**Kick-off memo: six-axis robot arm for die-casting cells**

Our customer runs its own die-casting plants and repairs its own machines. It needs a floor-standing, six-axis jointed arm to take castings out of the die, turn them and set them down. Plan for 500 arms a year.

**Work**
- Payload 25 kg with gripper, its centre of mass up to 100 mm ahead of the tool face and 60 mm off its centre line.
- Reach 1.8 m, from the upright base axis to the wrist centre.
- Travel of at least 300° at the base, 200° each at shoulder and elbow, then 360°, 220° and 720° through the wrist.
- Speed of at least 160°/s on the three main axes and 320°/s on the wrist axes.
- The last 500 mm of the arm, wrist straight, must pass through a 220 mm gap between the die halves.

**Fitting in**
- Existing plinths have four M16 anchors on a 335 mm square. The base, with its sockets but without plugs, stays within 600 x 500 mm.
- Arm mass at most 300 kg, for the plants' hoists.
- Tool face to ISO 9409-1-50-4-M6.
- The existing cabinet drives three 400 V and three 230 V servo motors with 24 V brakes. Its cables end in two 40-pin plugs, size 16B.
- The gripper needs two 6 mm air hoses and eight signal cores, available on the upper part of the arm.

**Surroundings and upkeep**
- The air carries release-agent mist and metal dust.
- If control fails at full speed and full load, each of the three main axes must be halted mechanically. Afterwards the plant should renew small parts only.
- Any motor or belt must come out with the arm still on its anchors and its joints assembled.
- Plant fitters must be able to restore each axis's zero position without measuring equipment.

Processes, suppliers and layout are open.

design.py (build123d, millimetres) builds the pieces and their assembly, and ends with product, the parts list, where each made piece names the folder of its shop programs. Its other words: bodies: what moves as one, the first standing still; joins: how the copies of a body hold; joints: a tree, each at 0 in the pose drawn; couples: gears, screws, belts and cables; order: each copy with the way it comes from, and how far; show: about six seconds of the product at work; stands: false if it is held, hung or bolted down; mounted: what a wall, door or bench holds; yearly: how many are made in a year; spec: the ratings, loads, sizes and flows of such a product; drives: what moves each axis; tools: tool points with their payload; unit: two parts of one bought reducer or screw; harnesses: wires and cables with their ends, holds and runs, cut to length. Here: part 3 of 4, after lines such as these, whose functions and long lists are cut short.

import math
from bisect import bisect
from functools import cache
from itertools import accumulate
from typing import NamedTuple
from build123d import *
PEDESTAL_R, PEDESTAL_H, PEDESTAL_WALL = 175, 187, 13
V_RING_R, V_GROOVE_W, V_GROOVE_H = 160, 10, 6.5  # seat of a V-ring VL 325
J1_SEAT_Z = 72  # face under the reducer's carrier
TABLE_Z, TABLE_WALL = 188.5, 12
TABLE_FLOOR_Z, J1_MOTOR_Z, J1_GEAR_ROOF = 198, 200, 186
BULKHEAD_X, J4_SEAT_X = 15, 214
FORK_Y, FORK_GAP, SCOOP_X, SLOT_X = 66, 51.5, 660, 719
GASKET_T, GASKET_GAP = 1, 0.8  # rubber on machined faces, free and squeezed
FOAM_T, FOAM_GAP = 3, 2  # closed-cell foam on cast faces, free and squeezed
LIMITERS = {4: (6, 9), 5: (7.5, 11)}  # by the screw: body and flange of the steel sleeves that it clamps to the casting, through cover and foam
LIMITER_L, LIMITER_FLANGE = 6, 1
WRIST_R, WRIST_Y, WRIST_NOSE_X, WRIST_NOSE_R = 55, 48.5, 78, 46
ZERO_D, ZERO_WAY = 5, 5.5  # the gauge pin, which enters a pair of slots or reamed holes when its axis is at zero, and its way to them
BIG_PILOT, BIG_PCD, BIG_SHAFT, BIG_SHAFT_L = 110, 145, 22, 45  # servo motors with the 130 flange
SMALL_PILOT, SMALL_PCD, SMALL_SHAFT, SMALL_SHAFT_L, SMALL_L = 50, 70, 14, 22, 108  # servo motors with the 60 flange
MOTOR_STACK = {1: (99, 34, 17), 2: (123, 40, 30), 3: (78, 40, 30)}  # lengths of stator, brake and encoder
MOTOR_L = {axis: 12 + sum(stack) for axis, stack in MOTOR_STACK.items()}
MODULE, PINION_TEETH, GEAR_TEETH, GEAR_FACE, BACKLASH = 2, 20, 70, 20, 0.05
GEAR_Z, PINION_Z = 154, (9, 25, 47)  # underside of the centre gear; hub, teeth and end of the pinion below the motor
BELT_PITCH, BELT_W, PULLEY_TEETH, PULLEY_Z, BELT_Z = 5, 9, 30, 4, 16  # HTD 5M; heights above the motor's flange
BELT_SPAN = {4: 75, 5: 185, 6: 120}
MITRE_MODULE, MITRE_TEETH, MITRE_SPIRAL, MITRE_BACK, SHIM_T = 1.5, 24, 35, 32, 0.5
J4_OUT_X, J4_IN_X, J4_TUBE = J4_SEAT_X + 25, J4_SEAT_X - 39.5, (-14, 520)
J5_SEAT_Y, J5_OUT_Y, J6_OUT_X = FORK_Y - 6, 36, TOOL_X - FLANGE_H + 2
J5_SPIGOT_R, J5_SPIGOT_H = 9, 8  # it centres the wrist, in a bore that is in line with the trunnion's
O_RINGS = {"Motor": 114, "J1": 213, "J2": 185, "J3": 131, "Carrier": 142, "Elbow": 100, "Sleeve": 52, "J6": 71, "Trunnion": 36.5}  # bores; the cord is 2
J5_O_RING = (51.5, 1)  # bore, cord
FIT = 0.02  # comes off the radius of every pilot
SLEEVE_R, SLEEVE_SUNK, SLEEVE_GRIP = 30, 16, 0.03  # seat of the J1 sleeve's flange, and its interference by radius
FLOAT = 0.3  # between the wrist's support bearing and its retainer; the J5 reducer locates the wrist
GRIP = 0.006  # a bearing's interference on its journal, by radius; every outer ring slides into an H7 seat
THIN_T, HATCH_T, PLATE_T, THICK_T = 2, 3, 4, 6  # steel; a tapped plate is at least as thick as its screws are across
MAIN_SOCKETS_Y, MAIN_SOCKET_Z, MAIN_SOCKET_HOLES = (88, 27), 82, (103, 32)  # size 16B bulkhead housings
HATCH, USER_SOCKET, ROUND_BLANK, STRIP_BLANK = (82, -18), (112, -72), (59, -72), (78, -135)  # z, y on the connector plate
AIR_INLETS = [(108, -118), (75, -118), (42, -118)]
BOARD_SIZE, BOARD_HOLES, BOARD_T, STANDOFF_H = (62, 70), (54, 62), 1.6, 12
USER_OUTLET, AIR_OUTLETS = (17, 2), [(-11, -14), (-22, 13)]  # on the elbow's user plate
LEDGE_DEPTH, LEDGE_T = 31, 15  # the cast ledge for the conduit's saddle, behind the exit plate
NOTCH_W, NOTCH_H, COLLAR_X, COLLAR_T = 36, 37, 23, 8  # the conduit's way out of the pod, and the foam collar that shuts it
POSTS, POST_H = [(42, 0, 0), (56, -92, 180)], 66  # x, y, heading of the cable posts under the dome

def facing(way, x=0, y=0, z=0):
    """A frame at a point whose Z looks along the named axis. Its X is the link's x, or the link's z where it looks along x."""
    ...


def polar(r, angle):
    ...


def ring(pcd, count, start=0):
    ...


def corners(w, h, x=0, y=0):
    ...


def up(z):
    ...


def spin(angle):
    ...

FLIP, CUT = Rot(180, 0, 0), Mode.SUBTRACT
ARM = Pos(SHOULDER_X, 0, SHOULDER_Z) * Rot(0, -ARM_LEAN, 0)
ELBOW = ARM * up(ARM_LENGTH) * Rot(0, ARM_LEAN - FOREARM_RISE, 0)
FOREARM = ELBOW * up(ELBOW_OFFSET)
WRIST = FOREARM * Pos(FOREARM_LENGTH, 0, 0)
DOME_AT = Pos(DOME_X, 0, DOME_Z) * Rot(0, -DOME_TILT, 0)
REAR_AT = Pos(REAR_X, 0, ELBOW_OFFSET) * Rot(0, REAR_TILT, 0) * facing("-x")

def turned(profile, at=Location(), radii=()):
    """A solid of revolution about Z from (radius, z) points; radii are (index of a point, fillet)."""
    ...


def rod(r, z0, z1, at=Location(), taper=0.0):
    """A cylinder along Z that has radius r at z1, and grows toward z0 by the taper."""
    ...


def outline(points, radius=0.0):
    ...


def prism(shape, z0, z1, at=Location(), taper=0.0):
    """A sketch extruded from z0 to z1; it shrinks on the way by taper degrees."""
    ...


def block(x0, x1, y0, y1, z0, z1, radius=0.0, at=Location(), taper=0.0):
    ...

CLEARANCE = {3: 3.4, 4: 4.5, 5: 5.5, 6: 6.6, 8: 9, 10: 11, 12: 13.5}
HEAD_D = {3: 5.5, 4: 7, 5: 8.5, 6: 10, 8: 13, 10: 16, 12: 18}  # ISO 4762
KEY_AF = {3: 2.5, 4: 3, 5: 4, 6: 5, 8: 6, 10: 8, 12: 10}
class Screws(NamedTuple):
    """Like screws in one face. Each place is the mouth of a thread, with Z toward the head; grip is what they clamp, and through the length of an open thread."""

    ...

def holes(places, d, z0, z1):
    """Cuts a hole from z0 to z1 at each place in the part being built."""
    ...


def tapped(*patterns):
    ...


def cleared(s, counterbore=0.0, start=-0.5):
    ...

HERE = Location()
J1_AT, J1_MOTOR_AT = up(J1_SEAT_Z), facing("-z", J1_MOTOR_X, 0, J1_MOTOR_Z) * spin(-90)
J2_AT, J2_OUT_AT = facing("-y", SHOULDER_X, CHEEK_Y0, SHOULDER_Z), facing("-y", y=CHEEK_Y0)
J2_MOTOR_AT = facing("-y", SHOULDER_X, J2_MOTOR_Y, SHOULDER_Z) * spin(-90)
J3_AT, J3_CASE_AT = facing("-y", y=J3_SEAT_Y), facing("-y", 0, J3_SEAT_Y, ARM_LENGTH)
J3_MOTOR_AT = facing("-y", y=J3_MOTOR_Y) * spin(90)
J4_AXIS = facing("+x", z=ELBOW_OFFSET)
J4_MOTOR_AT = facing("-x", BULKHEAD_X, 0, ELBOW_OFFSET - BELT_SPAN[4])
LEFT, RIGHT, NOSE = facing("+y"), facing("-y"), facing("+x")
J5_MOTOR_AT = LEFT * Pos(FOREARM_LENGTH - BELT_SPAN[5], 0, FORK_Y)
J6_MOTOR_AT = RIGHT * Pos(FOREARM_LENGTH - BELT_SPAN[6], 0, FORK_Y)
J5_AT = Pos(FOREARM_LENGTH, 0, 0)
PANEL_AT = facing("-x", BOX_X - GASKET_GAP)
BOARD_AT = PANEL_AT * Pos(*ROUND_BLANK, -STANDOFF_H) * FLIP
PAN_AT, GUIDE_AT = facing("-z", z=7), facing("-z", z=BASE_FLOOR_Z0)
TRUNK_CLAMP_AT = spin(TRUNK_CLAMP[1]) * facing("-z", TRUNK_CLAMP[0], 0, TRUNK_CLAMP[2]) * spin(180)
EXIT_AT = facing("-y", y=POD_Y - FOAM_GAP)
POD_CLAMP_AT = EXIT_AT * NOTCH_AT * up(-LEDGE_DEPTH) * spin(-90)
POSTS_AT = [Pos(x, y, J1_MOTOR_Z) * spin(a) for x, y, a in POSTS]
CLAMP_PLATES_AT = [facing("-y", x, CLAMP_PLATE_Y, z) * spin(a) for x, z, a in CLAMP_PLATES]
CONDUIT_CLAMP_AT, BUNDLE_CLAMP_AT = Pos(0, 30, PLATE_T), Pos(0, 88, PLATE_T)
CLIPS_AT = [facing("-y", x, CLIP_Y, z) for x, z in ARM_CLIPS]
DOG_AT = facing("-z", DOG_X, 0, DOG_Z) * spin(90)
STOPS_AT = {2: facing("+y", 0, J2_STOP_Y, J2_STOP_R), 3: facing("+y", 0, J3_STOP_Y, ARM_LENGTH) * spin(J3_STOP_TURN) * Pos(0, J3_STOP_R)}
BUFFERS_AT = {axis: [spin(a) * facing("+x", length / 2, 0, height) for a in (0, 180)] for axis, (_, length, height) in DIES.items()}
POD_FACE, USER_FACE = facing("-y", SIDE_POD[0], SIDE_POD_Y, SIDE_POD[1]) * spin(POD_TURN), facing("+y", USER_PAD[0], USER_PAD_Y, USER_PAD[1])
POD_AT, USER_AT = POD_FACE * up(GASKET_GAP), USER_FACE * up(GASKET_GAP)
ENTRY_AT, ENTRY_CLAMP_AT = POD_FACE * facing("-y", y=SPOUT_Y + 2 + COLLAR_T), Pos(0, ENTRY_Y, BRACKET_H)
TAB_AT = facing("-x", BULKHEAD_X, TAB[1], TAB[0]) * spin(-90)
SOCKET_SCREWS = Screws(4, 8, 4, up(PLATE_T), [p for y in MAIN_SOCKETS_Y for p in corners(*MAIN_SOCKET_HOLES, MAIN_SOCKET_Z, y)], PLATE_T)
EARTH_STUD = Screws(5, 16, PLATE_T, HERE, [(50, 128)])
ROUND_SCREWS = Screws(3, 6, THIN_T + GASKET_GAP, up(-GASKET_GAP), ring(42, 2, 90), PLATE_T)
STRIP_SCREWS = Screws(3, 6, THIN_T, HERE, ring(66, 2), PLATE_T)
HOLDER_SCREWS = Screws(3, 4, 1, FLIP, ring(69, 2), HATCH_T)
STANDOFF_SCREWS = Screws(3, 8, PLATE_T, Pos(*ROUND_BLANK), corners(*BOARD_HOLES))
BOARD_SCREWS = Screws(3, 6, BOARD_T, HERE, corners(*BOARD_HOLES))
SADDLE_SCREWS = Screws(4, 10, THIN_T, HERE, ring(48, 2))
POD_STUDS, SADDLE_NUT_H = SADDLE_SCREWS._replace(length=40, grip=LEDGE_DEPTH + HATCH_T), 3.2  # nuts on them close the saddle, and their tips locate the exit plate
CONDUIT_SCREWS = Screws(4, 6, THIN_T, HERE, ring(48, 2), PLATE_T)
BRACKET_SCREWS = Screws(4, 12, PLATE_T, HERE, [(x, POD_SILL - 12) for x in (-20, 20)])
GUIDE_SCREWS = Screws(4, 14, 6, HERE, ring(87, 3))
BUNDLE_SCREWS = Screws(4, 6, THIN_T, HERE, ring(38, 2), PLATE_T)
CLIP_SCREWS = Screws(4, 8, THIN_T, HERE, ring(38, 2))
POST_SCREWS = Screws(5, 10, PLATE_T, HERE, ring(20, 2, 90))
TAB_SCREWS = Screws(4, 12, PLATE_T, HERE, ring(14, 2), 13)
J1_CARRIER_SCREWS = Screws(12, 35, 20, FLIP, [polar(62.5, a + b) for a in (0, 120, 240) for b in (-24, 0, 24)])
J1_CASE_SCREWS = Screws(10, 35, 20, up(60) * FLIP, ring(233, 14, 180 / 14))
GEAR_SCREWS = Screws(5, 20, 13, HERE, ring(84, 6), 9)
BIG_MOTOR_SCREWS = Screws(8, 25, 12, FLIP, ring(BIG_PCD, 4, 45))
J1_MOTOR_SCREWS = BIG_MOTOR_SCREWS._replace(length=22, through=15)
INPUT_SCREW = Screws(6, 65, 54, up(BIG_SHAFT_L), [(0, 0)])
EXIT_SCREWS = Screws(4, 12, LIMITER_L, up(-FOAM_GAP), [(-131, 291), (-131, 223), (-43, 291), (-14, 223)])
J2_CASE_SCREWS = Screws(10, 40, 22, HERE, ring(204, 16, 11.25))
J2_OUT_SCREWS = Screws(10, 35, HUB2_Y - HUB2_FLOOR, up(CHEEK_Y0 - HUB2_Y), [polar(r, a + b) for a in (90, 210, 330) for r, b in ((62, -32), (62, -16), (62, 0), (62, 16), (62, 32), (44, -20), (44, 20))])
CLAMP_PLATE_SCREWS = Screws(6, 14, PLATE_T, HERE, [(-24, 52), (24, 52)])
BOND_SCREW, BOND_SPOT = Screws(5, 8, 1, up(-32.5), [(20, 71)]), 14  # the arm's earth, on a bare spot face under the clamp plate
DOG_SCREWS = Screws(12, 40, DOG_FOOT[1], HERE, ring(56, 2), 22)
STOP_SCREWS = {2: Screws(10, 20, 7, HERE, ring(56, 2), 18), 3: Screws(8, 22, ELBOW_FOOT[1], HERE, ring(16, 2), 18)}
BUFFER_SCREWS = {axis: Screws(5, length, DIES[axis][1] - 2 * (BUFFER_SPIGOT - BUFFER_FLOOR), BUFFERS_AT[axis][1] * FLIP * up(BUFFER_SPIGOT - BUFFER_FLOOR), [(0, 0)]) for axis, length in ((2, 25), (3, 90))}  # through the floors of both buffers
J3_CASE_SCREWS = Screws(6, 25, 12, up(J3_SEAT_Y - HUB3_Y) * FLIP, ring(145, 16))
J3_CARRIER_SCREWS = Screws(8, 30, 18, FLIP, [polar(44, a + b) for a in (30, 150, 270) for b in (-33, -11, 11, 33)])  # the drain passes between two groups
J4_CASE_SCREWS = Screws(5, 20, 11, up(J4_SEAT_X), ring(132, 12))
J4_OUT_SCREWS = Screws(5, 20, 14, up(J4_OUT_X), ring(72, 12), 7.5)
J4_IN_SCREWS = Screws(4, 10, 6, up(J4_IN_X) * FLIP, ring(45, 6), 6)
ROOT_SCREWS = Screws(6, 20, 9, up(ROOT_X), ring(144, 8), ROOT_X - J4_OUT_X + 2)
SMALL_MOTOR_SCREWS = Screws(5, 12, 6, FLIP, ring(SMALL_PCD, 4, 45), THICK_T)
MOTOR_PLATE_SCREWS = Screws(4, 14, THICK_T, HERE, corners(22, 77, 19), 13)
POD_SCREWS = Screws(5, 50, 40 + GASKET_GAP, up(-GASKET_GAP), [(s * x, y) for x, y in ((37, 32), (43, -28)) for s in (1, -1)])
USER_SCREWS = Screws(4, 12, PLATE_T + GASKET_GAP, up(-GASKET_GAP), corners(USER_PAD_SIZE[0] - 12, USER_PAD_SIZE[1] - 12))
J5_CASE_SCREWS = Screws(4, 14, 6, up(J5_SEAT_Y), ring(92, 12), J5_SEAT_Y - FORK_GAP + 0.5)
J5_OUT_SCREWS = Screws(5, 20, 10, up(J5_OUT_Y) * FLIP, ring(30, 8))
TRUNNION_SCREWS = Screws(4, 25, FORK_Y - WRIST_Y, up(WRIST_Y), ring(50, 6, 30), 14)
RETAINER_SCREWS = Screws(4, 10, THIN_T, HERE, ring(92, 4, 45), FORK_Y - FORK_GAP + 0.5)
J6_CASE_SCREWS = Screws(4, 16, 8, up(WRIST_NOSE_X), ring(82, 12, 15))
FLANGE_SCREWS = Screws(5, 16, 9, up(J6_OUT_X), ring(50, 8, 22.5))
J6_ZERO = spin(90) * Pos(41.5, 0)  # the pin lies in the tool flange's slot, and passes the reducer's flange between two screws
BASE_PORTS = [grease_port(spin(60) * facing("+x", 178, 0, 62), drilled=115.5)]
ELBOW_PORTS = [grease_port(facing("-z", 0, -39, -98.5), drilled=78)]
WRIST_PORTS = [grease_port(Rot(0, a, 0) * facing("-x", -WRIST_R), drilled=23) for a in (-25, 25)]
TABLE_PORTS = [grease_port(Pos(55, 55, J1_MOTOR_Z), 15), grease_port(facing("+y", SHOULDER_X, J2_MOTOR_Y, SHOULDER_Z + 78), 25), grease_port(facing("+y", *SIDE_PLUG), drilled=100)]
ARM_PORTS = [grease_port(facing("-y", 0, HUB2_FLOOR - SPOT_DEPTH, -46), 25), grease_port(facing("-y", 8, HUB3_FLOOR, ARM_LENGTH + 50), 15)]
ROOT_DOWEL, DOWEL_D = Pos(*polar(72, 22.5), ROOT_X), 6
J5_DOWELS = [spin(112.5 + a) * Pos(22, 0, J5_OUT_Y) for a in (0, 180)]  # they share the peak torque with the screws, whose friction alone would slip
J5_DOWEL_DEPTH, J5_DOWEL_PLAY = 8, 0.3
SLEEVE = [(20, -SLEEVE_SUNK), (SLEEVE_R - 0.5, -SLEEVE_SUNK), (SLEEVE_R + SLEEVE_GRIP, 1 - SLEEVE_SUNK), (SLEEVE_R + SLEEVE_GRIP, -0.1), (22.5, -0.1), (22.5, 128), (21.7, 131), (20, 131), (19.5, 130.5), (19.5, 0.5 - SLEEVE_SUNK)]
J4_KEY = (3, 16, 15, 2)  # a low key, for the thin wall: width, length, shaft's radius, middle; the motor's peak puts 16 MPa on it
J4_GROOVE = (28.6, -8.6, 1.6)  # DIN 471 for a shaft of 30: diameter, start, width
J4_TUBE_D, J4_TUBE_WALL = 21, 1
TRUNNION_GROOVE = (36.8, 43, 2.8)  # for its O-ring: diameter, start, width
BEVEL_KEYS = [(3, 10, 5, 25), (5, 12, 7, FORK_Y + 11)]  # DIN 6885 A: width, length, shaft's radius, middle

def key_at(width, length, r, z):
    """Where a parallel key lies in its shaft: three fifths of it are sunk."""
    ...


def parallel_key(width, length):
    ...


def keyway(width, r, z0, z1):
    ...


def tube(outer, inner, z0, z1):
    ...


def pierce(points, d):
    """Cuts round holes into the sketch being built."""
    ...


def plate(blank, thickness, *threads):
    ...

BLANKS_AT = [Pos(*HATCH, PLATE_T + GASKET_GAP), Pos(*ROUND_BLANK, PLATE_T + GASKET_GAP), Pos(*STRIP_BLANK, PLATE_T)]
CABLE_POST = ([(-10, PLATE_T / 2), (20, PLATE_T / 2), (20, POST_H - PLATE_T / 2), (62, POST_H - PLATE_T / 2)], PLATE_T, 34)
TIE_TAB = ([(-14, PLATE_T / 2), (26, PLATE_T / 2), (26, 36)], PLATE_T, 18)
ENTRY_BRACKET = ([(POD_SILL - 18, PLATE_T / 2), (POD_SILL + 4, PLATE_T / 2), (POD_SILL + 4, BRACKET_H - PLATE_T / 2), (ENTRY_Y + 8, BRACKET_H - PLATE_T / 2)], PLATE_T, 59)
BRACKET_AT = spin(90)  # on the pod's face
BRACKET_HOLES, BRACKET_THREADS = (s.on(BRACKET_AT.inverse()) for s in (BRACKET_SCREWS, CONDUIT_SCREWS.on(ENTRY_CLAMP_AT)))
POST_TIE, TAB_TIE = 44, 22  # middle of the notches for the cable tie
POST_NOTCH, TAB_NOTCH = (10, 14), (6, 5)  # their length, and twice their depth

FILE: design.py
def bent(line, thickness, width):
    with BuildPart() as strip:
        with BuildSketch(Plane.XZ):
            with BuildLine():
                FilletPolyline(*line, radius=1.5 * thickness)
            trace(line_width=thickness)
        extrude(amount=width / 2, both=True)
    return strip.part


def make_cable_post():
    with BuildPart() as post:
        add(bent(*CABLE_POST))
        with Locations(*[(POST_TIE, s * CABLE_POST[2] / 2, POST_H) for s in (1, -1)]):
            Box(*POST_NOTCH, 10, mode=CUT)
        cleared(POST_SCREWS)
    return post.part


def make_tie_tab():
    with BuildPart() as tab:
        add(bent(*TIE_TAB))
        with Locations(*[(TIE_TAB[0][1][0], s * TIE_TAB[2] / 2, TAB_TIE) for s in (1, -1)]):
            Box(10, *TAB_NOTCH[::-1], mode=CUT)
        cleared(TAB_SCREWS)
    return tab.part


def make_entry_bracket():
    with BuildPart() as bracket:
        add(bent(*ENTRY_BRACKET))
        cleared(BRACKET_HOLES)
        tapped(BRACKET_THREADS)
    return bracket.part


def make_encoder_board():
    with BuildSketch() as blank:
        Rectangle(*BOARD_SIZE)
        pierce(BOARD_SCREWS.points, 3.2)
    return plate(blank.sketch, BOARD_T)


# ================================================================ bought parts, to their outer sizes
def socket_recess(af, z0, z1):
    with BuildSketch() as hexagon:
        RegularPolygon(af / 2, 6, major_radius=False)
    return prism(hexagon.sketch, z0, z1)


def cap_screw(m, length):
    """ISO 4762."""
    r, tip = HEAD_D[m] / 2, min(0.12 * m, 0.6)
    with BuildPart() as screw:
        add(turned([(0, -length), (m / 2 - tip, -length), (m / 2, tip - length), (m / 2, 0), (r, 0), (r, 0.9 * m), (r - 0.1 * m, m), (0, m)]))
        add(socket_recess(KEY_AF[m], 0.45 * m, m), mode=CUT)
    return screw.part


def set_screw(m, length):
    """ISO 4026, and the DIN 906 plug."""
    with BuildPart() as screw:
        add(turned([(0, -length), (m / 2 - 0.5, -length), (m / 2, 0.5 - length), (m / 2, 0), (0, 0)]))
        add(socket_recess(m / 2, -0.4 * length, 0), mode=CUT)
    return screw.part


def stud(m, length):
    """DIN 976."""
    return turned([(0, -length), (m / 2 - 0.5, -length), (m / 2, 0.5 - length), (m / 2, -0.5), (m / 2 - 0.5, 0), (0, 0)])


def bearing_ring(bore, outside, width, outer):
    """One ring of a ball bearing; the inner one carries the ball row."""
    a, b, h = bore / 2, outside / 2, (outside - bore) / 2
    r0, r1, race = (a + 0.62 * h, b, a + 0.76 * h + 0.02) if outer else (a + 0.3 * h, a, a + 0.76 * h)
    edge = -0.3 if outer else 0.3
    return turned([(r0, 0), (r1 + edge, 0), (r1, 0.3), (r1, width - 0.3), (r1 + edge, width), (r0, width), (r0, 0.7 * width + 0.02 * outer), (race, 0.7 * width + 0.02 * outer), (race, 0.3 * width - 0.02 * outer), (r0, 0.3 * width - 0.02 * outer)])


def o_ring(bore, cord=2):
    with BuildPart() as seal:
        Torus((bore + cord) / 2, cord / 2)
    return seal.part


def o_ring_groove(bore, at=HERE, cord=2):
    """In a face, below it; it squeezes the cord by a fifth."""
    return at * tube(bore + 2.45 * cord, bore - 0.35 * cord, -0.8 * cord, 0)


def make_v_ring():
    """Its bore of 292 is stretched onto the seat; its lip, 10.5 high when free, is bent down by the turntable."""
    high = TABLE_Z - PEDESTAL_H + V_GROOVE_H
    return turned([(V_RING_R + r, z) for r, z in ((0, 0), (5, 0), (6.5, 3.4), (6.5, 4.4), (2.4, 4.4), (6.9, high - 0.7), (6.4, high), (5, high), (0, 5.4))])


def make_sleeve_bush():
    r = SLEEVE[-1][0]
    return turned([(r - 1.5, -10), (r - 0.4, -10), (r + SLEEVE_GRIP, -9), (r + SLEEVE_GRIP, 0), (r + 4, 0), (r + 4, 4), (r - 1.5, 4)], radii=[(6, 5)])


def make_lip_seal():
    return turned([(30.4, 0), (31, 0.8), (31, 7.2), (30.4, 8), (28.7, 8), (28.7, 2.2), (24.9, 2.2), (24.9, 7.6), (24.3, 7.6), (22.5, 5.8), (24.2, 2.2), (24.3, 0)])


def big_sockets(axis):
    """Mouths of a large motor's power and encoder sockets; they swivel, and on J1 they point sideways."""
    if axis == 1:
        return [facing("+y", 76, 24, -58), facing("+y", 73, 24, -88)]
    return [Pos(76, 14, 58 - MOTOR_L[axis]), Pos(74, -14, 58 - MOTOR_L[axis])]


def big_flange(grow=0.0):
    with BuildSketch() as flange:
        Rectangle(130 + 2 * grow, 130 + 2 * grow)
        Circle(81 + grow, mode=Mode.INTERSECT)
        fillet(flange.vertices(), 12 + grow)
    return flange.sketch


def big_motor(axis):
    length, (stator, brake, encoder) = MOTOR_L[axis], MOTOR_STACK[axis]
    with BuildPart() as motor:
        add(prism(big_flange(), 0, -12))
        for z0, z1, across in ((-12, -12 - stator, 122), (-12 - stator, -12 - stator - brake, 106 if axis == 1 else 124)):
            with BuildSketch(Plane.XY.offset(z0)):
                RegularPolygon(across / 2, 8, major_radius=False, rotation=22.5)
            extrude(amount=z1 - z0)
        add(turned([(0, -length), (26, -length), (34, 8 - length), (36, encoder - length), (0, encoder - length)]))
        add(turned([(0, 0), (BIG_PILOT / 2 - FIT, 0), (BIG_PILOT / 2 - FIT, 4.5), (BIG_PILOT / 2 - 0.5, 5), (0, 5)]))
        for at, r in zip(big_sockets(axis), (10.5, 7.5)):
            foot = (at * up(-17)).position
            add(rod(r, -27, 0, at))
            add(rod(r - 1, 58, foot.X, facing("+x", 0, foot.Y, foot.Z)))
        add(turned([(0, 42 - length), (30.5, 42 - length), (30.5, -19.9), (12.55, -19.9), (12.55, 6), (0, 6)]), mode=CUT)
        add(o_ring_groove(O_RINGS["Motor"]), mode=CUT)
        cleared(BIG_MOTOR_SCREWS)
    return motor.part


def big_rotor(axis):
    r, end = BIG_SHAFT / 2 - 0.01, 42.1 - MOTOR_L[axis]
    with BuildPart() as rotor:
        add(turned([(0, end), (30, end), (30, -20), (12.5, -20), (12.5, PINION_Z[0]), (r, PINION_Z[0]), (r, BIG_SHAFT_L - 0.5), (r - 0.5, BIG_SHAFT_L), (0, BIG_SHAFT_L)]))
        add(key_at(6, 32, BIG_SHAFT / 2, 27) * parallel_key(6, 32))
        tapped(INPUT_SCREW)
    return rotor.part


SMALL_SOCKETS = [Pos(-4, y, -SMALL_L) * FLIP for y in (7, -7)]


def make_wrist_motor():
    with BuildPart() as motor:
        with BuildSketch():
            RectangleRounded(60, 60, 5)
        extrude(amount=-6)
        with BuildSketch(Plane.XY.offset(-6)):  # stator and brake, fluted for the screws
            Rectangle(60, 60)
            with Locations(*corners(60, 60)):
                RectangleRounded(24, 24, 5, mode=CUT)
        extrude(amount=26 - SMALL_L)
        add(rod(26, 20 - SMALL_L, 4 - SMALL_L, taper=0.05))  # encoder
        add([block(-7, 7, -5, 5, -5, 0, at=at) for at in SMALL_SOCKETS])
        add(rod(SMALL_PILOT / 2 - FIT, 0, 3))
        add(turned([(0, -75), (14.5, -75), (14.5, -11.9), (7.55, -11.9), (7.55, 4), (0, 4)]), mode=CUT)
        cleared(SMALL_MOTOR_SCREWS)
    return motor.part


def keyed_end(z):
    """The shaft end of 14 that takes a pulley; z is where a motor's flange would be."""
    r = SMALL_SHAFT / 2 - 0.01
    return [turned([(0, z), (7.5, z), (7.5, z + PULLEY_Z), (r, z + PULLEY_Z), (r, z + SMALL_SHAFT_L - 0.5), (r - 0.5, z + SMALL_SHAFT_L), (0, z + SMALL_SHAFT_L)]), key_at(5, 16, SMALL_SHAFT / 2, z + 12.5) * parallel_key(5, 16)]


def make_wrist_rotor():
    with BuildPart() as rotor:
        add(turned([(0, -74.9), (14, -74.9), (14, -12), (7.5, -12), (7.5, 0), (0, 0)]))
        add(keyed_end(0))
    return rotor.part


def unit_part(profile, threads=(), through=(), cuts=()):
    """A reducer's case, output or input: its outline, tapped holes, screw holes, grooves and bores."""
    with BuildPart() as part:
        add(turned(profile))
        tapped(*threads)
        for screws in through:
            cleared(screws)
        for cut in cuts:
            add(cut, mode=CUT)
    return part.part


def crank_bores(d, pcd, start):
    """The three openings by which grease passes a carrier."""
    return [rod(d / 2, -40, 70, Pos(*p)) for p in ring(pcd, 3, start)]


def make_j1_case():
    profile = [(80.1, 8), (100, 8), (100, 40), (125, 40), (125, 60), (105 - FIT, 60), (105 - FIT, 71), (104, 72), (80.1, 72), (80.1, 56.05), (90.05, 56.05), (90.05, 15.95), (80.1, 15.95)]
    return unit_part(profile, through=[J1_CASE_SCREWS], cuts=[o_ring_groove(O_RINGS["J1"], up(60))])


def make_j1_carrier():
    cuts = [o_ring_groove(O_RINGS["Carrier"], FLIP), o_ring_groove(O_RINGS["Sleeve"], FLIP), *crank_bores(13, 125, 60)]
    return unit_part([(24, 0), (79.5, 0), (80 - FIT, 0.5), (80 - FIT, 16), (90, 16), (90, 56), (80, 56), (80, 66), (35.05, 66), (35.05, 60.05), (42.05, 60.05), (42.05, 39.95), (24, 39.95)], [J1_CARRIER_SCREWS], cuts=cuts)


def make_j1_input():
    z = GEAR_Z - J1_SEAT_Z
    return unit_part([(24.5, 40), (42, 40), (42, 60), (35, 60), (35, z - 9), (50, z - 9), (50, z), (30 - FIT, z), (30 - FIT, z + 2.5), (29.5, z + 3), (24.5, z + 3)], [GEAR_SCREWS.on(up(z))])


def tooth_gaps(teeth, z0, z1):
    """Involute gaps of 20 degrees, with a tooth on +X."""
    r, pressure = MODULE * teeth / 2, math.radians(20)
    base, root, tip = r * math.cos(pressure), r - 1.25 * MODULE, r + 1.1 * MODULE
    involute = lambda a: math.tan(a) - a
    half = lambda q: math.degrees((math.pi * MODULE / 2 + BACKLASH) / (2 * r) - involute(pressure) + involute(math.acos(min(base / q, 1))))
    radii = [max(base, root) + (tip - max(base, root)) * k / 5 for k in range(6)]
    with BuildSketch() as gap:
        with BuildLine():
            flanks = [Spline(*[polar(q, s * half(q)) for q in radii]) for s in (1, -1)]
            Line(flanks[0] @ 1, flanks[1] @ 1)
            Polyline(flanks[0] @ 0, *[polar(root, s * half(root)) for s in (1, -1) if root < base], flanks[1] @ 0)
        make_face()
    with BuildPart() as gaps:
        with BuildSketch(Plane.XY.offset(z0)):
            with PolarLocations(0, teeth, 180 / teeth):
                add(gap.sketch)
        extrude(amount=z1 - z0)
    return gaps.part


GEAR_BLANK = [(30, 0), (MODULE * (GEAR_TEETH / 2 + 1), 0), (MODULE * (GEAR_TEETH / 2 + 1), GEAR_FACE), (33, GEAR_FACE), (33, 22), (30 + GRIP, 22), (30 + GRIP, 31.5), (29.5, 32), (24.5, 32), (24.5, 4), (30, 4)]
PINION_BLANK = [(BIG_SHAFT / 2, PINION_Z[0]), (17, PINION_Z[0]), (17, PINION_Z[1]), (MODULE * (PINION_TEETH / 2 + 1), PINION_Z[1]), (MODULE * (PINION_TEETH / 2 + 1), PINION_Z[2]), (BIG_SHAFT / 2, PINION_Z[2])]
PINION_SET_SCREW = Screws(6, 5, 0, spin(90) * facing("+x", PINION_BLANK[1][0], 0, 17), [(0, 0)], 7)


def make_centre_gear():
    with BuildPart() as gear:
        add(turned(GEAR_BLANK))
        add(tooth_gaps(GEAR_TEETH, 0, GEAR_FACE), mode=CUT)
        cleared(GEAR_SCREWS, 8)
    return gear.part


def make_pinion():
    with BuildPart() as pinion:
        add(turned(PINION_BLANK))
        add(tooth_gaps(PINION_TEETH, *PINION_Z[1:]), mode=CUT)
        add(keyway(6, BIG_SHAFT / 2, 0, 50), mode=CUT)
        tapped(PINION_SET_SCREW)
    return pinion.part


def make_j2_case():
    profile = [(80.1, -30), (90, -30), (91 - FIT, -29), (91 - FIT, 0), (110.5, 0), (110.5, 22), (91, 22), (91, 42), (80.1, 42), (80.1, 32.05), (85.05, 32.05), (85.05, -22.05), (80.1, -22.05)]
    return unit_part(profile, through=[J2_CASE_SCREWS], cuts=[o_ring_groove(O_RINGS["J2"], FLIP)])


def make_j2_carrier():
    cuts = [o_ring_groove(O_RINGS["Carrier"], up(50)), *crank_bores(30, 92, 30)]
    return unit_part([(21, -30), (80, -30), (80, -22), (85, -22), (85, 32), (80 - FIT, 32), (80 - FIT, 49.5), (79.5, 50), (12.1, 50), (12.1, -5), (21, -5)], [J2_OUT_SCREWS], cuts=cuts)


def make_j3_case():
    profile = [(56.1, 6), (66, 6), (66, 24), (79.5, 24), (79.5, 36), (64 - FIT, 36), (64 - FIT, 61), (63, 62), (56.1, 62), (56.1, 55.05), (60.05, 55.05), (60.05, 13.95), (56.1, 13.95)]
    return unit_part(profile, through=[J3_CASE_SCREWS], cuts=[o_ring_groove(O_RINGS["J3"], up(36))])


def make_j3_carrier():
    cuts = [o_ring_groove(O_RINGS["Elbow"], FLIP), *crank_bores(22, 58, 90)]
    return unit_part([(21, 0), (55.5, 0), (56 - FIT, 0.5), (56 - FIT, 14), (60, 14), (60, 55), (56, 55), (56, 62), (12.1, 62), (12.1, 12), (21, 12)], [J3_CARRIER_SCREWS], cuts=cuts)


def make_input_gear():
    with BuildPart() as gear:
        add(turned([(BIG_SHAFT / 2, 10), (20, 10), (20, 50), (9, 50), (9, 85), (12, 85), (12, 99), (3.3, 99), (3.3, BIG_SHAFT_L), (BIG_SHAFT / 2, BIG_SHAFT_L)]))
        add(keyway(6, BIG_SHAFT / 2, 0, BIG_SHAFT_L), mode=CUT)
    return gear.part


def make_j4_case():
    x = J4_SEAT_X
    return unit_part([(22.1, x - 32.5), (57, x - 32.5), (57.5 - FIT, x - 32), (57.5 - FIT, x), (73.5, x), (73.5, x + 11), (57.5, x + 11), (57.5, x + 21), (48.6, x + 21), (48.6, x + 16.05), (52.05, x + 16.05), (52.05, x + 2), (22.1, x + 2), (22.1, x - 9.9), (40.1, x - 9.9), (40.1, x - 24.1), (22.1, x - 24.1)], through=[J4_CASE_SCREWS])


def make_j4_output():
    x = J4_SEAT_X
    return unit_part([(22.45, x + 2.1), (52, x + 2.1), (52, x + 16), (48.5 - FIT, x + 16), (48.5 - FIT, J4_OUT_X - 0.5), (48, J4_OUT_X), (22.45, J4_OUT_X)], [J4_OUT_SCREWS])


def make_j4_input():
    x = J4_SEAT_X
    return unit_part([(18, J4_IN_X), (26.5, J4_IN_X), (27 - FIT, J4_IN_X + 0.5), (27 - FIT, x - 33), (22, x - 33), (22, x - 24), (40, x - 24), (40, x - 10), (22, x - 10), (22, J4_OUT_X + 1), (18, J4_OUT_X + 1)], [J4_IN_SCREWS])


def make_j5_case():
    return unit_part([(28.1, 40), (41.5, 40), (42 - FIT, 40.5), (42 - FIT, J5_SEAT_Y), (50, J5_SEAT_Y), (50, FORK_Y), (36, FORK_Y), (36, FORK_Y + 3), (7.55, FORK_Y + 3), (7.55, 64.05), (31.1, 64.05), (31.1, 53.05), (35.05, 53.05), (35.05, 43.95), (28.1, 43.95)], through=[J5_CASE_SCREWS])


def dowel_slot():
    """A radial slot for each of the wrist's dowels: the spigot centres the wrist, and the dowels bear on the steel flanks only."""
    with BuildSketch() as slot:
        SlotOverall(DOWEL_D + 2 * J5_DOWEL_PLAY, DOWEL_D + FIT)
    return slot.sketch


def make_j5_output():
    cuts = [o_ring_groove(J5_O_RING[0], up(J5_OUT_Y) * FLIP, J5_O_RING[1]), *[prism(dowel_slot(), 0, 10, at) for at in J5_DOWELS]]
    r, tip = J5_SPIGOT_R - GRIP, J5_OUT_Y - J5_SPIGOT_H
    return unit_part([(0, tip), (r - 0.8, tip), (r, tip + 0.8), (r, J5_OUT_Y), (27.5, J5_OUT_Y), (28 - FIT, J5_OUT_Y + 0.5), (28 - FIT, 44), (35, 44), (35, 53), (0, 53)], [J5_OUT_SCREWS], cuts=cuts)


def make_j5_input():
    with BuildPart() as shaft:
        add(turned([(0, 53.2), (31, 53.2), (31, 64), (7.5, 64), (7.5, FORK_Y), (0, FORK_Y)]))
        add(keyed_end(FORK_Y))
    return shaft.part


def make_j6_case():
    x = WRIST_NOSE_X
    return unit_part([(7.05, 37), (20, 37), (20, 56), (34.5, 56), (35 - FIT, 56.5), (35 - FIT, x), (WRIST_NOSE_R, x), (WRIST_NOSE_R, x + 8), (36.5, x + 8), (36.5, x + 16), (30.1, x + 16), (30.1, 90.05), (33.05, 90.05), (33.05, 79.95), (25.1, 79.95), (25.1, 65.95), (7.05, 65.95)], through=[J6_CASE_SCREWS], cuts=[o_ring_groove(O_RINGS["J6"], up(x) * FLIP), rod(ZERO_WAY / 2, x, x + 8, J6_ZERO)])


def make_j6_output():
    return unit_part([(0, 80), (33, 80), (33, 90), (30 - FIT, 90), (30 - FIT, J6_OUT_X - 0.5), (29.5, J6_OUT_X), (0, J6_OUT_X)], [FLANGE_SCREWS])


def make_j6_input():
    with BuildPart() as shaft:
        add(turned([(0, 14), (4.5, 14), (4.99, 14.5), (4.99, MITRE_BACK + SHIM_T), (7, MITRE_BACK + SHIM_T), (7, 66), (25, 66), (25, 79.8), (0, 79.8)]))
        add(key_at(*BEVEL_KEYS[0]) * parallel_key(*BEVEL_KEYS[0][:2]), mode=CUT)
    return shaft.part


MITRE_SET_SCREW = Screws(4, 5, 0, facing("+x", 12, 0, 27), [(0, 0)], 5.5)


def mitre_gear(hand):
    """The apex of its pitch cone is the origin; hand is 1 for a right-hand spiral and -1 for a left-hand one."""
    r, c = MITRE_MODULE * MITRE_TEETH / 2, math.sqrt(0.5)
    flank = [(-2.4, 1.45), (-0.9, 1.32), (0, 1.08), (0.8, 0.76), (1.5, 0.4)]  # height above the pitch cone, half thickness
    heel = [Vector(r + h * c, s * t, r - h * c) for s in (1, -1) for h, t in flank[::s]]
    twist = hand * math.degrees(math.tan(math.radians(MITRE_SPIRAL)) / c)
    tooth = Solid.make_loft([spin(twist * math.log(k)) * Wire.make_polygon([p * k for p in heel]) for k in (1, 0.9, 0.8, 0.7)])
    root = (r - 1.9 * c, r + 1.9 * c)
    with BuildPart() as gear:
        add(turned([(5, 14.5), (0.7 * root[0] - 1, 14.5), (0.7 * root[0], 0.7 * root[1]), root, (root[0] - 2, root[1] + 2.2), (12, root[1] + 2.2), (12, MITRE_BACK), (5, MITRE_BACK)]))
        add([spin(360 * k / MITRE_TEETH) * tooth for k in range(MITRE_TEETH)])
        add(keyway(3, 5, 0, 40), mode=CUT)
        tapped(MITRE_SET_SCREW)
    return gear.part


PULLEY_R = PULLEY_TEETH * BELT_PITCH / (2 * math.pi)
PULLEY_HUB = {SMALL_SHAFT: (16, 5), 30: (21, J4_KEY[0])}  # by the bore: radius, width of the key
PULLEY_SET_SCREW = Screws(4, 6, 0, facing("+x", PULLEY_HUB[SMALL_SHAFT][0], 0, PULLEY_Z + 3), [(0, 0)], 6.7)


def pulley(bore, flanges):
    """The motor's pulley guides the belt between two flanges; the driven one has only the inner, so that the belt slides on."""
    (hub, key), z0, z1 = PULLEY_HUB[bore], BELT_Z - 5, BELT_Z + 6
    with BuildPart() as part:
        add(rod(hub, PULLEY_Z, z0))
        with BuildSketch(Plane.XY.offset(z0)):
            Circle(PULLEY_R - 0.57)
            with PolarLocations(PULLEY_R - 0.57, PULLEY_TEETH):
                Polygon((0.3, 1.95), (-1.5, 1.35), (-2.15, 0.6), (-2.15, -0.6), (-1.5, -1.35), (0.3, -1.95), align=None, mode=CUT)
        extrude(amount=z1 - z0)
        add([rod(25.5, z - 1, z) for z in (z0, z1)[:flanges]])
        holes([HERE], bore, 0, 30)
        add(keyway(key, bore / 2, 0, 30), mode=CUT)
        if bore == SMALL_SHAFT:
            tapped(PULLEY_SET_SCREW)
    return part.part


def belt(span):
    """Round two like pulleys, the first at the origin."""

    def along(s, depth):
        lap, s = divmod(s, span + math.pi * PULLEY_R)
        x, y = (s, PULLEY_R - depth) if s < span else Vector(span, 0).add(Vector(polar(PULLEY_R - depth, 90 - math.degrees((s - span) / PULLEY_R)))).to_tuple()[:2]
        return (span - x, -y) if lap else (x, y)

    tooth = [(-1.7, 0.5), (-0.8, 2.4), (0.8, 2.4), (1.7, 0.5)]
    with BuildPart() as part:
        with BuildSketch(Plane.XY.offset(BELT_Z)):
            with Locations((span / 2, 0)):
                SlotCenterToCenter(span, 2 * (PULLEY_R + 1.17))
            Polygon(*[along((k + 0.5) * BELT_PITCH + u, depth) for k in range(2 * span // BELT_PITCH + PULLEY_TEETH) for u, depth in tooth][::-1], align=None, mode=CUT)
        extrude(amount=BELT_W / 2, both=True)
    return part.part


def circlip(d, band, thickness):
    with BuildPart() as clip:
        with BuildSketch():
            Circle(d / 2 + band)
            Circle(d / 2, mode=CUT)
            with Locations((-d / 2, 0)):
                Rectangle(3 * band, 2, mode=CUT)
        extrude(amount=thickness)
    return clip.part


def saddle(d, pitch):
    """A two-hole saddle clip that presses a round of diameter d on the face below it."""
    with BuildPart() as clip:
        with BuildSketch(Plane.XZ):
            Rectangle(pitch + 11, 2 * THIN_T)
            SlotOverall(2 * (d + THIN_T), d + 2 * THIN_T, rotation=90)
            SlotOverall(2 * d, d, rotation=90, mode=CUT)
            Rectangle(100, 100, align=(Align.CENTER, Align.MAX), mode=CUT)
        extrude(amount=7, both=True)
        holes([Pos(*p) for p in ring(pitch, 2)], CLEARANCE[4], -1, 3)
    return clip.part


def limiter(m):
    """It stands on the casting; its knurl bites into the cover, which the foam lifts against its flange."""
    (body, flange), bore, z = (d / 2 for d in LIMITERS[m]), CLEARANCE[m] / 2, LIMITER_L - LIMITER_FLANGE
    return turned([(bore, 0), (body - 0.05, 0), (body - 0.05, FOAM_GAP), (body + 0.04, FOAM_GAP + 0.5), (body + 0.04, z), (flange, z), (flange, LIMITER_L), (bore, LIMITER_L)])

def make_main_socket():
    """A size 16B bulkhead housing with its insert and two locking levers."""
    with BuildPart() as housing:
        add(block(-56.5, 56.5, -22, 22, 0, 4, 4))
        add(block(-46.5, 46.5, -21.5, 21.5, 4, 29, 5))
        add(block(-42.5, 42.5, -17.5, 17.5, 14, 29, 3), mode=CUT)
        add(block(-38, 38, -15, 15, -14, 33, 2))
        add(block(-35.5, 35.5, -12.5, 12.5, 22, 33, 1), mode=CUT)
        with Locations(up(26)):
            with GridLocations(6.6, 6, 10, 4):
                Cylinder(1.25, 9)
        for turn in (0, 180):
            add(block(38, 42, -4, 4, -14, 34, at=spin(turn)))  # earth contact, which makes first and breaks last
            with BuildPart():
                add(prism(outline([(22, 10), (36, 8), (56, 34), (60, 50), (52, 52), (42, 40), (28, 46), (22, 40), (31, 30)], 2), -24.5, 24.5, spin(turn) * RIGHT))
                add(prism(outline([(0, 0), (70, 0), (70, 32), (55, 32), (55, 60), (0, 60)]), -21.4, 21.4, spin(turn) * RIGHT), mode=CUT)
        holes([Pos(*p) for p in corners(*MAIN_SOCKET_HOLES)], CLEARANCE[4], -1, 5)
    return housing.part


def panel_fitting(d, head, height, tail):
    """A socket or air fitting with a threaded neck through its plate, and a tail behind."""
    with BuildPart() as fitting:
        add(socket_recess(head + 2, 0, 4))
        add(turned([(0, -tail), (d / 2 - 1, -tail), (d / 2 - 1, -10), (d / 2, -10), (d / 2, 1), (head / 2, 1), (head / 2, height - 4), (head / 2 - 1, height - 4), (head / 2 - 1, height - 2), (head / 2, height - 2), (head / 2, height), (d / 4, height), (d / 4, 6), (0, 6)]))
    return fitting.part


def hex_nut(d, af, height=4):
    with BuildPart() as nut:
        add(socket_recess(af, 0, height))
        Hole(d / 2)
    return nut.part


def make_standoff():
    with BuildPart() as standoff:
        add(socket_recess(5.5, 0, STANDOFF_H))
        Hole(1.5)
    return standoff.part


CELL_D, CELL_L = 14.3, 50.3  # AA
CELLS_AT = [facing("+x", -CELL_L / 2, y, 8.2) for y in (-7.5, 7.5)]


def make_cell():
    r = CELL_D / 2
    return turned([(0, 0), (r - 0.4, 0), (r, 0.5), (r, 48.6), (r - 0.4, 49.1), (2.55, 49.1), (2.55, CELL_L), (0, CELL_L)])


def make_cell_holder():
    with BuildPart() as holder:
        add(block(-38.5, 38.5, -6, 6, 0, HOLDER_SCREWS.grip, 3))
        add(block(-28.5, 28.5, -15.75, 15.75, 0, 8.2, 1))
        add([block(x, x + 3, -15, 15, 0, 14) for x in (-28.15, 25.15)])
        holes(CELLS_AT, CELL_D, 0, CELL_L)
        cleared(HOLDER_SCREWS.on(FLIP))
    return holder.part


def tube_bush(bore):
    r = J4_TUBE_D / 2 - J4_TUBE_WALL
    return turned([(bore / 2, -12), (r - 0.3, -12), (r + 0.1, -11), (r + 0.1, 0), (r + 2.5, 0), (r + 2.5, 3), (bore / 2, 3)])


# ================================================================ where each copy sits, in the order of assembly
LINKS = {"base": HERE, "turntable": HERE, "arm": ARM, "elbow": ELBOW, "forearm": FOREARM, "wrist": WRIST, "flange": WRIST}
LINKS |= {"J1 input": HERE, "J1 motor": HERE, "J2 motor": HERE, "J3 motor": ELBOW, "J4 input": ELBOW, "J4 motor": ELBOW}
LINKS |= {"J5 input": WRIST, "J5 motor": FOREARM, "J6 input": WRIST, "J6 shaft": WRIST, "J6 motor": FOREARM}
PLACES, BODIES = {}, {name: [] for name in LINKS}
LIMITED = {m: [] for m in LIMITERS}  # the cover that each limiter sits in


def spot(at):
    return [round(v, 3) for v in at.position]


def heading(at, way=(0, 0, 1)):
    return [round(v, 6) for v in (at * Pos(*way)).position - at.position]


def fit(piece, link, *places):
    """Places copies of a piece on a link, and gives their names."""
    first = len(PLACES.setdefault(piece, [])) + 1
    PLACES[piece] += [LINKS[link] * at for at in places]
    names = [f"{piece}-{first + k}" for k in range(len(places))]
    BODIES[link] += names
    return names


def step(names, at, travel):
    """They come along the Z of that frame; from below it if travel is negative."""
    return {"put": names, "from": heading(at, (0, 0, math.copysign(1, travel))), "travel": abs(travel)} if travel else {"put": names}


def put(piece, link, places, travel=0):
    places = places if isinstance(places, list) else [places]
    return step(fit(piece, link, *places), LINKS[link] * places[0], travel)


def unit(parts, travel=0):
    """The parts (piece, link, place) of one bought unit."""
    return step([name for part in parts for name in fit(*part)], LINKS[parts[0][1]] * parts[0][2], travel)


def screw(s, link, at=HERE, travel=None):
    return put(f"Screw M{s.m}x{s.length}", link, [place * up(s.grip) for place in s.on(at).places], travel or s.length + 30)


def group(name, frame, travel, *steps, **way):
    """Built on the bench, then put on as one."""
    return [{"group": name, "steps": list(steps)}, step(["@" + name], frame, travel) | way]


def bearing(size, outer, inner, at, travel):
    return unit([(f"Bearing {size} outer ring", outer, LINKS[outer].inverse() * at), (f"Bearing {size} inner ring", inner, LINKS[inner].inverse() * at)], travel)


def large_drive(axis, link, at, *shaft):
    """A large motor with its O-ring and what its shaft carries."""
    motor = unit([(f"J{axis} motor", link, at), (f"J{axis} rotor", f"J{axis} motor", at)])
    return [*group(f"J{axis} drive", LINKS[link] * at, -260, motor, put("Motor O-ring", link, at * up(-0.8), 70), *shaft), screw(J1_MOTOR_SCREWS if axis == 1 else BIG_MOTOR_SCREWS, link, at, 240)]


def input_gear(axis, at):
    return [put(f"J{axis} input gear", f"J{axis} motor", at, 60), screw(INPUT_SCREW, f"J{axis} motor", at)]


def pulley_on(piece, link, at):
    return [put(piece, link, at, 40), put("Set screw M4x6", link, at * facing("+x", 15, 0, PULLEY_Z + 3), 15)]


def small_drive(axis, link, at):
    """A wrist motor on its slotted plate, with its pulley."""
    motor = unit([("Wrist motor", link, at), ("Wrist rotor", f"J{axis} motor", at)], -60)
    steps = group(f"J{axis} drive", LINKS[link] * at, 220, put("Motor plate", link, at), motor, screw(SMALL_MOTOR_SCREWS, link, at, 120), *pulley_on("Motor pulley", f"J{axis} motor", at))
    return [*steps, screw(MOTOR_PLATE_SCREWS, link, at, 120), {**put(f"J{axis} belt", link, at), "in_place": "wound"}]  # the belt is looped round the motor's pulley and slid onto the other; then the plate is drawn back and its screws are tightened


def mitre_on(piece, link, at):
    return [put("Shim", link, at * up(MITRE_BACK), -40), put("Key 3x10", link, at * key_at(*BEVEL_KEYS[0]), 40), put(piece, link, at, -40), put("Set screw M4x5", link, at * facing("+x", 11.2, 0, 27), 50)]


def fitting(piece, nut, link, at, points):
    return [put(piece, link, [at * Pos(*p, PLATE_T) for p in points], 70), put(nut, link, [at * Pos(*p) * FLIP for p in points], 70)]


def clamp(piece, screws, link, at):
    return [put(piece, link, at, 70), screw(screws, link, at, 70)]


def stop(joint, axis):
    """A stop and its two buffers, which one screw and nut hold on their tapers."""
    at, tie = STOPS_AT[axis], BUFFER_SCREWS[axis]
    tubes = [put(f"{joint} buffer", "arm", at * end, 20) for end in BUFFERS_AT[axis]]
    return [put(f"{joint} stop", "arm", at, 40), screw(STOP_SCREWS[axis], "arm", at, 80), *tubes, screw(tie, "arm", at), put("Buffer nut", "arm", at * tie.frame * FLIP, 40)]


def foam_cover(piece, screws, link, at, travel, **way):
    """A cover with its limiters pressed in."""
    LIMITED[screws.m] += [piece] * len(screws.points)
    return group(piece.lower(), LINKS[link] * at, travel, put(piece, link, at), put(f"Limiter M{screws.m}", link, screws.on(at).places, 90), **way)


def root_screw(point):
    """It is brought in from the side, behind the fork, and then runs along the tube."""
    names = screw(ROOT_SCREWS._replace(points=[point]), "forearm", NOSE)["put"]
    return {"put": names, "path": [heading(FOREARM * NOSE, (0, 0, 60)), heading(FOREARM * NOSE, (*point, 0))]}


def plugs(link, ports):
    return [put("Grease plug", link, port.frame, 30) for port in ports]


GASKET_AT, FOAM_AT = up(-(GASKET_T + GASKET_GAP) / 2), up(-(FOAM_T + FOAM_GAP) / 2)
EARTH_AT, M5_NUT_H = PANEL_AT * EARTH_STUD.places[0] * FLIP, 4.7
GEAR_TURN = spin(90)  # a gap faces the pinion
GEAR_AT = up(GEAR_Z) * GEAR_TURN
J4_PULLEY_AT = J4_MOTOR_AT * Pos(BELT_SPAN[4], 0)
BEVEL_AT = RIGHT * spin(60)
MITRE_AT = NOSE * spin(180 / MITRE_TEETH)
SIDES_AT = [side * up(FORK_Y + GASKET_GAP) for side in (LEFT, RIGHT)]
REAR_COVER_AT = REAR_AT * up(GASKET_GAP)
DOME_WAY = {"path": [heading(DOME_AT, way) for way in ((0, 0, 35), (-15, 0, 0), (0, 0, 150))]}  # it passes behind the J2 stop lug

ORDER = [
    put("Base", "base", HERE),  # on a stand that is open from below
    put("J1 sleeve", "base", J1_AT, 200),
    put("V-ring", "base", up(PEDESTAL_H - V_GROOVE_H), 40),
    *group(
        "turntable", HERE, 250,
        put("Turntable", "turntable", HERE),
        put("Lip seal", "turntable", facing("-z", z=J1_GEAR_ROOF + 9), 90),
        *group(
            "J1 gearing", HERE, -120,
            unit([("J1 reducer case", "turntable", J1_AT), ("J1 reducer carrier", "base", J1_AT), ("J1 reducer input", "J1 input", J1_AT * GEAR_TURN)]),
            *[put(f"{name} O-ring", "base", J1_AT * up(0.8), -30) for name in ("Carrier", "Sleeve")],  # grease holds each O-ring in its groove
            put("J1 O-ring", "turntable", J1_AT * up(59.2), 50),
            put("Centre gear", "J1 input", GEAR_AT, 30),
            screw(GEAR_SCREWS, "J1 input", GEAR_AT),
            bearing(6812, "turntable", "J1 input", facing("-z", z=J1_GEAR_ROOF), -30),
        ),
        screw(J1_CASE_SCREWS, "turntable", J1_AT),
        *plugs("turntable", TABLE_PORTS),
        put("Stop dog", "turntable", DOG_AT, 90),
        screw(DOG_SCREWS, "turntable", DOG_AT),
        put("Exit collar", "turntable", POD_CLAMP_AT * facing("-y", 0, COLLAR_X + COLLAR_T, LEDGE_DEPTH - NOTCH_H)) | {"from": [0, -1, 0], "travel": 60},
        *[put("Cable post", "turntable", at) | {"path": [[0, 0, 15], [-60, -at.position.Y / 2, 0], [0, 0, 250]]} for at in POSTS_AT],
        *[screw(POST_SCREWS, "turntable", at, 220) for at in POSTS_AT],
    ),
    screw(J1_CARRIER_SCREWS, "base", J1_AT, 100),
    *plugs("base", BASE_PORTS),
    put("Sleeve bush", "base", J1_AT * up(SLEEVE[0][1]) * FLIP, 80),
    put("Sleeve bush", "base", J1_AT * up(SLEEVE[7][1]), 150),
    put("Cable guide", "base", GUIDE_AT, 80),
    screw(GUIDE_SCREWS, "base", GUIDE_AT),
    *large_drive(1, "turntable", J1_MOTOR_AT, put("Pinion", "J1 motor", J1_MOTOR_AT, 60), put("Set screw M6x5", "J1 motor", J1_MOTOR_AT * PINION_SET_SCREW.frame * up(-1), 70)),
    *group("J2 gearing", J2_AT, 120, unit([("J2 reducer case", "turntable", J2_AT), ("J2 reducer carrier", "arm", J2_OUT_AT)]), put("J2 O-ring", "turntable", J2_AT * up(0.8), -50), put("Carrier O-ring", "arm", J2_OUT_AT * J2_OUT_SCREWS.frame * up(-0.8), 30)),
    screw(J2_CASE_SCREWS, "turntable", J2_AT),
    *group(
        "lower arm", RIGHT, 150,
        put("Lower arm", "arm", HERE),
        *stop("Shoulder", 2),
        *stop("Elbow", 3),
        *group("J3 gearing", RIGHT, -80, unit([("J3 reducer case", "arm", J3_CASE_AT), ("J3 reducer carrier", "elbow", J3_AT)]), put("J3 O-ring", "arm", J3_CASE_AT * up(35.2), 50), put("Elbow O-ring", "elbow", J3_AT * up(0.8), -30)),
        screw(J3_CASE_SCREWS, "arm", J3_CASE_AT),
        put("Clamp plate", "arm", CLAMP_PLATES_AT, 80),
        *[screw(CLAMP_PLATE_SCREWS, "arm", at, 80) for at in CLAMP_PLATES_AT],
        *[s for at in CLIPS_AT for s in clamp("Hose saddle", CLIP_SCREWS, "arm", at)],
        *plugs("arm", ARM_PORTS),
    ),
    screw(J2_OUT_SCREWS, "arm", J2_OUT_AT, 120),
    *large_drive(2, "turntable", J2_MOTOR_AT, *input_gear(2, J2_MOTOR_AT)),
    put("Elbow housing", "elbow", HERE) | {"from": [0, 1, 0], "travel": 150},
    screw(J3_CARRIER_SCREWS, "elbow", J3_AT, 150),
    *plugs("elbow", ELBOW_PORTS),
    *large_drive(3, "elbow", J3_MOTOR_AT, *input_gear(3, J3_MOTOR_AT)),
    *group(
        "J4 gearing", ELBOW * J4_AXIS, 280,
        unit([("J4 reducer case", "elbow", J4_AXIS), ("J4 reducer output", "forearm", NOSE), ("J4 reducer input", "J4 input", J4_AXIS)]),
        put("J4 shaft", "J4 input", J4_AXIS, -30),
        screw(J4_IN_SCREWS, "J4 input", J4_AXIS, 200),
    ),
    screw(J4_CASE_SCREWS, "elbow", J4_AXIS),
    bearing(6806, "elbow", "J4 input", ELBOW * J4_PULLEY_AT * up(-7), 120),
    put("Tie tab", "elbow", TAB_AT, 120),
    screw(TAB_SCREWS, "elbow", TAB_AT, 120),
    put("J4 spacer", "J4 input", J4_PULLEY_AT, 120),
    put("Key 3x16", "J4 input", J4_AXIS * key_at(*J4_KEY)) | {"path": [heading(ELBOW, (0, 0, 6)), heading(ELBOW, (-120, 0, 0))]},
    put("J4 pulley", "J4 input", J4_PULLEY_AT, 120),
    put("J4 circlip", "J4 input", J4_AXIS * up(J4_GROOVE[1] + 0.1), -120),
    *small_drive(4, "elbow", J4_MOTOR_AT),
    *group(
        "adapter", FOREARM * NOSE, 300,
        put("J4 adapter", "forearm", NOSE),
        put("Dowel", "forearm", NOSE * ROOT_DOWEL * up(-10), 30),  # pressed in with the bare adapter's back on the anvil
        put("J4 tube", "forearm", NOSE, 300),
        put("Tube bush", "forearm", NOSE * up(J4_TUBE[1]), 30),
    ),
    screw(J4_OUT_SCREWS, "forearm", NOSE),
    put("Edge bush", "forearm", NOSE * up(J4_TUBE[0]) * FLIP, 80),
    put("Entry bracket", "elbow", POD_FACE * BRACKET_AT, 40),
    screw(BRACKET_SCREWS, "elbow", POD_FACE),
    put("Entry collar", "elbow", ENTRY_AT) | {"from": [0, -1, 0], "travel": 40},
    *group(
        "forearm", FOREARM * NOSE, 320,
        put("Forearm", "forearm", HERE),
        *group(
            "wrist", WRIST * NOSE, 150,
            put("Wrist body", "wrist", HERE),
            put("Dowel", "wrist", [LEFT * at * up(1 - J5_DOWEL_DEPTH) for at in J5_DOWELS], 30),  # pressed in with the bare body's other side on the anvil
            *plugs("wrist", WRIST_PORTS),
        ),
        *group(
            "J5 gearing", LEFT, 60,
            unit([("J5 reducer case", "forearm", J5_AT * LEFT), ("J5 reducer output", "wrist", LEFT), ("J5 reducer input", "J5 input", LEFT)]),
            put("J5 O-ring", "wrist", LEFT * up(J5_OUT_Y + 0.4), -30),
        ),
        screw(J5_CASE_SCREWS, "forearm", J5_AT * LEFT),
        screw(J5_OUT_SCREWS, "wrist", LEFT, 140),
        *group("J6 gearing", WRIST * NOSE, 90, unit([("J6 reducer case", "wrist", NOSE), ("J6 reducer output", "flange", NOSE), ("J6 reducer input", "J6 input", MITRE_AT)]), put("J6 O-ring", "wrist", NOSE * up(WRIST_NOSE_X + 0.8), -80), *mitre_on("Right mitre gear", "J6 input", MITRE_AT)),
        screw(J6_CASE_SCREWS, "wrist", NOSE),
        put("Tool flange", "flange", NOSE, 30),
        screw(FLANGE_SCREWS, "flange", NOSE),
        *pulley_on("Driven pulley", "J5 input", LEFT * up(FORK_Y)),
        *group(
            "trunnion", RIGHT, 0,
            put("Trunnion", "wrist", RIGHT),
            put("Trunnion O-ring", "wrist", RIGHT * up(TRUNNION_GROOVE[1] + TRUNNION_GROOVE[2] / 2), -20),
            *group("bevel shaft", RIGHT, -70, put("Bevel shaft", "J6 shaft", BEVEL_AT), bearing(6902, "wrist", "J6 shaft", WRIST * RIGHT * up(40), 60)),
            bearing(6902, "wrist", "J6 shaft", WRIST * RIGHT * up(FORK_Y - 7), 40),  # pressed on by its inner ring, with the shaft's end on the anvil
            put("Circlip", "J6 shaft", BEVEL_AT * up(FORK_Y), 40),
            put("Key 5x12", "J6 shaft", BEVEL_AT * key_at(*BEVEL_KEYS[1]), 40),
            *mitre_on("Left mitre gear", "J6 shaft", BEVEL_AT),
            path=[[0, -4, 0], [0, -90, 0]], lead=-190, at=spot(WRIST),  # it turns as the spiral teeth slide into mesh
        ),
        screw(TRUNNION_SCREWS, "wrist", RIGHT),
        bearing(6812, "forearm", "wrist", WRIST * RIGHT * up(FORK_Y - 10 - FLOAT), 50),
        put("Retainer", "forearm", J5_AT * RIGHT * up(FORK_Y), 40),
        screw(RETAINER_SCREWS, "forearm", J5_AT * RIGHT * up(FORK_Y)),
        *pulley_on("Driven pulley", "J6 shaft", BEVEL_AT * up(FORK_Y)),
        *small_drive(5, "forearm", J5_MOTOR_AT),
        *small_drive(6, "forearm", J6_MOTOR_AT),
    ),
    *[root_screw(p) for p in ROOT_SCREWS.points],
    # The harnesses now lie on their open pads: the earth lug is screwed down, the saddles are closed, and the covers go on over them
    screw(BOND_SCREW, "arm", CLAMP_PLATES_AT[0], 100),
    *clamp("Trunk saddle", SADDLE_SCREWS, "base", TRUNK_CLAMP_AT),
    put("Saddle stud", "turntable", POD_STUDS.on(POD_CLAMP_AT * up(POD_STUDS.grip)).places, 70),
    put("Conduit saddle", "turntable", POD_CLAMP_AT, 70),
    put("Saddle nut", "turntable", POD_STUDS.on(POD_CLAMP_AT * up(THIN_T)).places, 70),
    *[s for at in CLAMP_PLATES_AT for s in clamp("Conduit saddle", CONDUIT_SCREWS, "arm", at * CONDUIT_CLAMP_AT) + clamp("Bundle saddle", BUNDLE_SCREWS, "arm", at * BUNDLE_CLAMP_AT)],
    *clamp("Conduit saddle", CONDUIT_SCREWS, "elbow", POD_FACE * ENTRY_CLAMP_AT),
    put("Exit gasket", "turntable", EXIT_AT * FOAM_AT, 30),
    *foam_cover("Exit plate", EXIT_SCREWS, "turntable", EXIT_AT, 60),
    screw(EXIT_SCREWS, "turntable", EXIT_AT),
    put("Pod gasket", "elbow", POD_AT * GASKET_AT, 90),
    put("Pod cover", "elbow", POD_AT, 90),
    screw(POD_SCREWS, "elbow", POD_AT, 100),
    put("User gasket", "elbow", USER_AT * GASKET_AT, 30),
    *group(
        "user plate", LEFT, 80,
        put("User plate", "elbow", USER_AT),
        *fitting("User outlet", "Socket nut", "elbow", USER_AT, [USER_OUTLET]),
        *fitting("Air outlet", "Fitting nut", "elbow", USER_AT, AIR_OUTLETS),
    ),
    screw(USER_SCREWS, "elbow", USER_AT),
    put("Panel gasket", "base", PANEL_AT * GASKET_AT, 30),
    *group(
        "connector plate", PANEL_AT, 80,
        put("Connector plate", "base", PANEL_AT),
        put("Main socket", "base", [PANEL_AT * Pos(MAIN_SOCKET_Z, y, PLATE_T) for y in MAIN_SOCKETS_Y], 40),
        screw(SOCKET_SCREWS, "base", PANEL_AT, 15),
        screw(EARTH_STUD, "base", PANEL_AT),
        *[put("Earth nut", "base", EARTH_AT * up(z), 30) for z in (0, M5_NUT_H + 1)],
        *fitting("User socket", "Socket nut", "base", PANEL_AT, [USER_SOCKET]),
        *fitting("Air inlet", "Fitting nut", "base", PANEL_AT, AIR_INLETS),
        put("Standoff", "base", [BOARD_AT * Pos(*p, -STANDOFF_H) for p in BOARD_SCREWS.points], 40),
        screw(STANDOFF_SCREWS, "base", PANEL_AT),
        put("Encoder board", "base", BOARD_AT, 40),
        screw(BOARD_SCREWS, "base", BOARD_AT),
        put("Round gasket", "base", PANEL_AT * BLANKS_AT[1] * GASKET_AT, 60),
        put("Round cover", "base", PANEL_AT * BLANKS_AT[1], 60),
        screw(ROUND_SCREWS, "base", PANEL_AT * BLANKS_AT[1]),
        put("Strip cover", "base", PANEL_AT * BLANKS_AT[2], 60),
        screw(STRIP_SCREWS, "base", PANEL_AT * BLANKS_AT[2]),
    ),
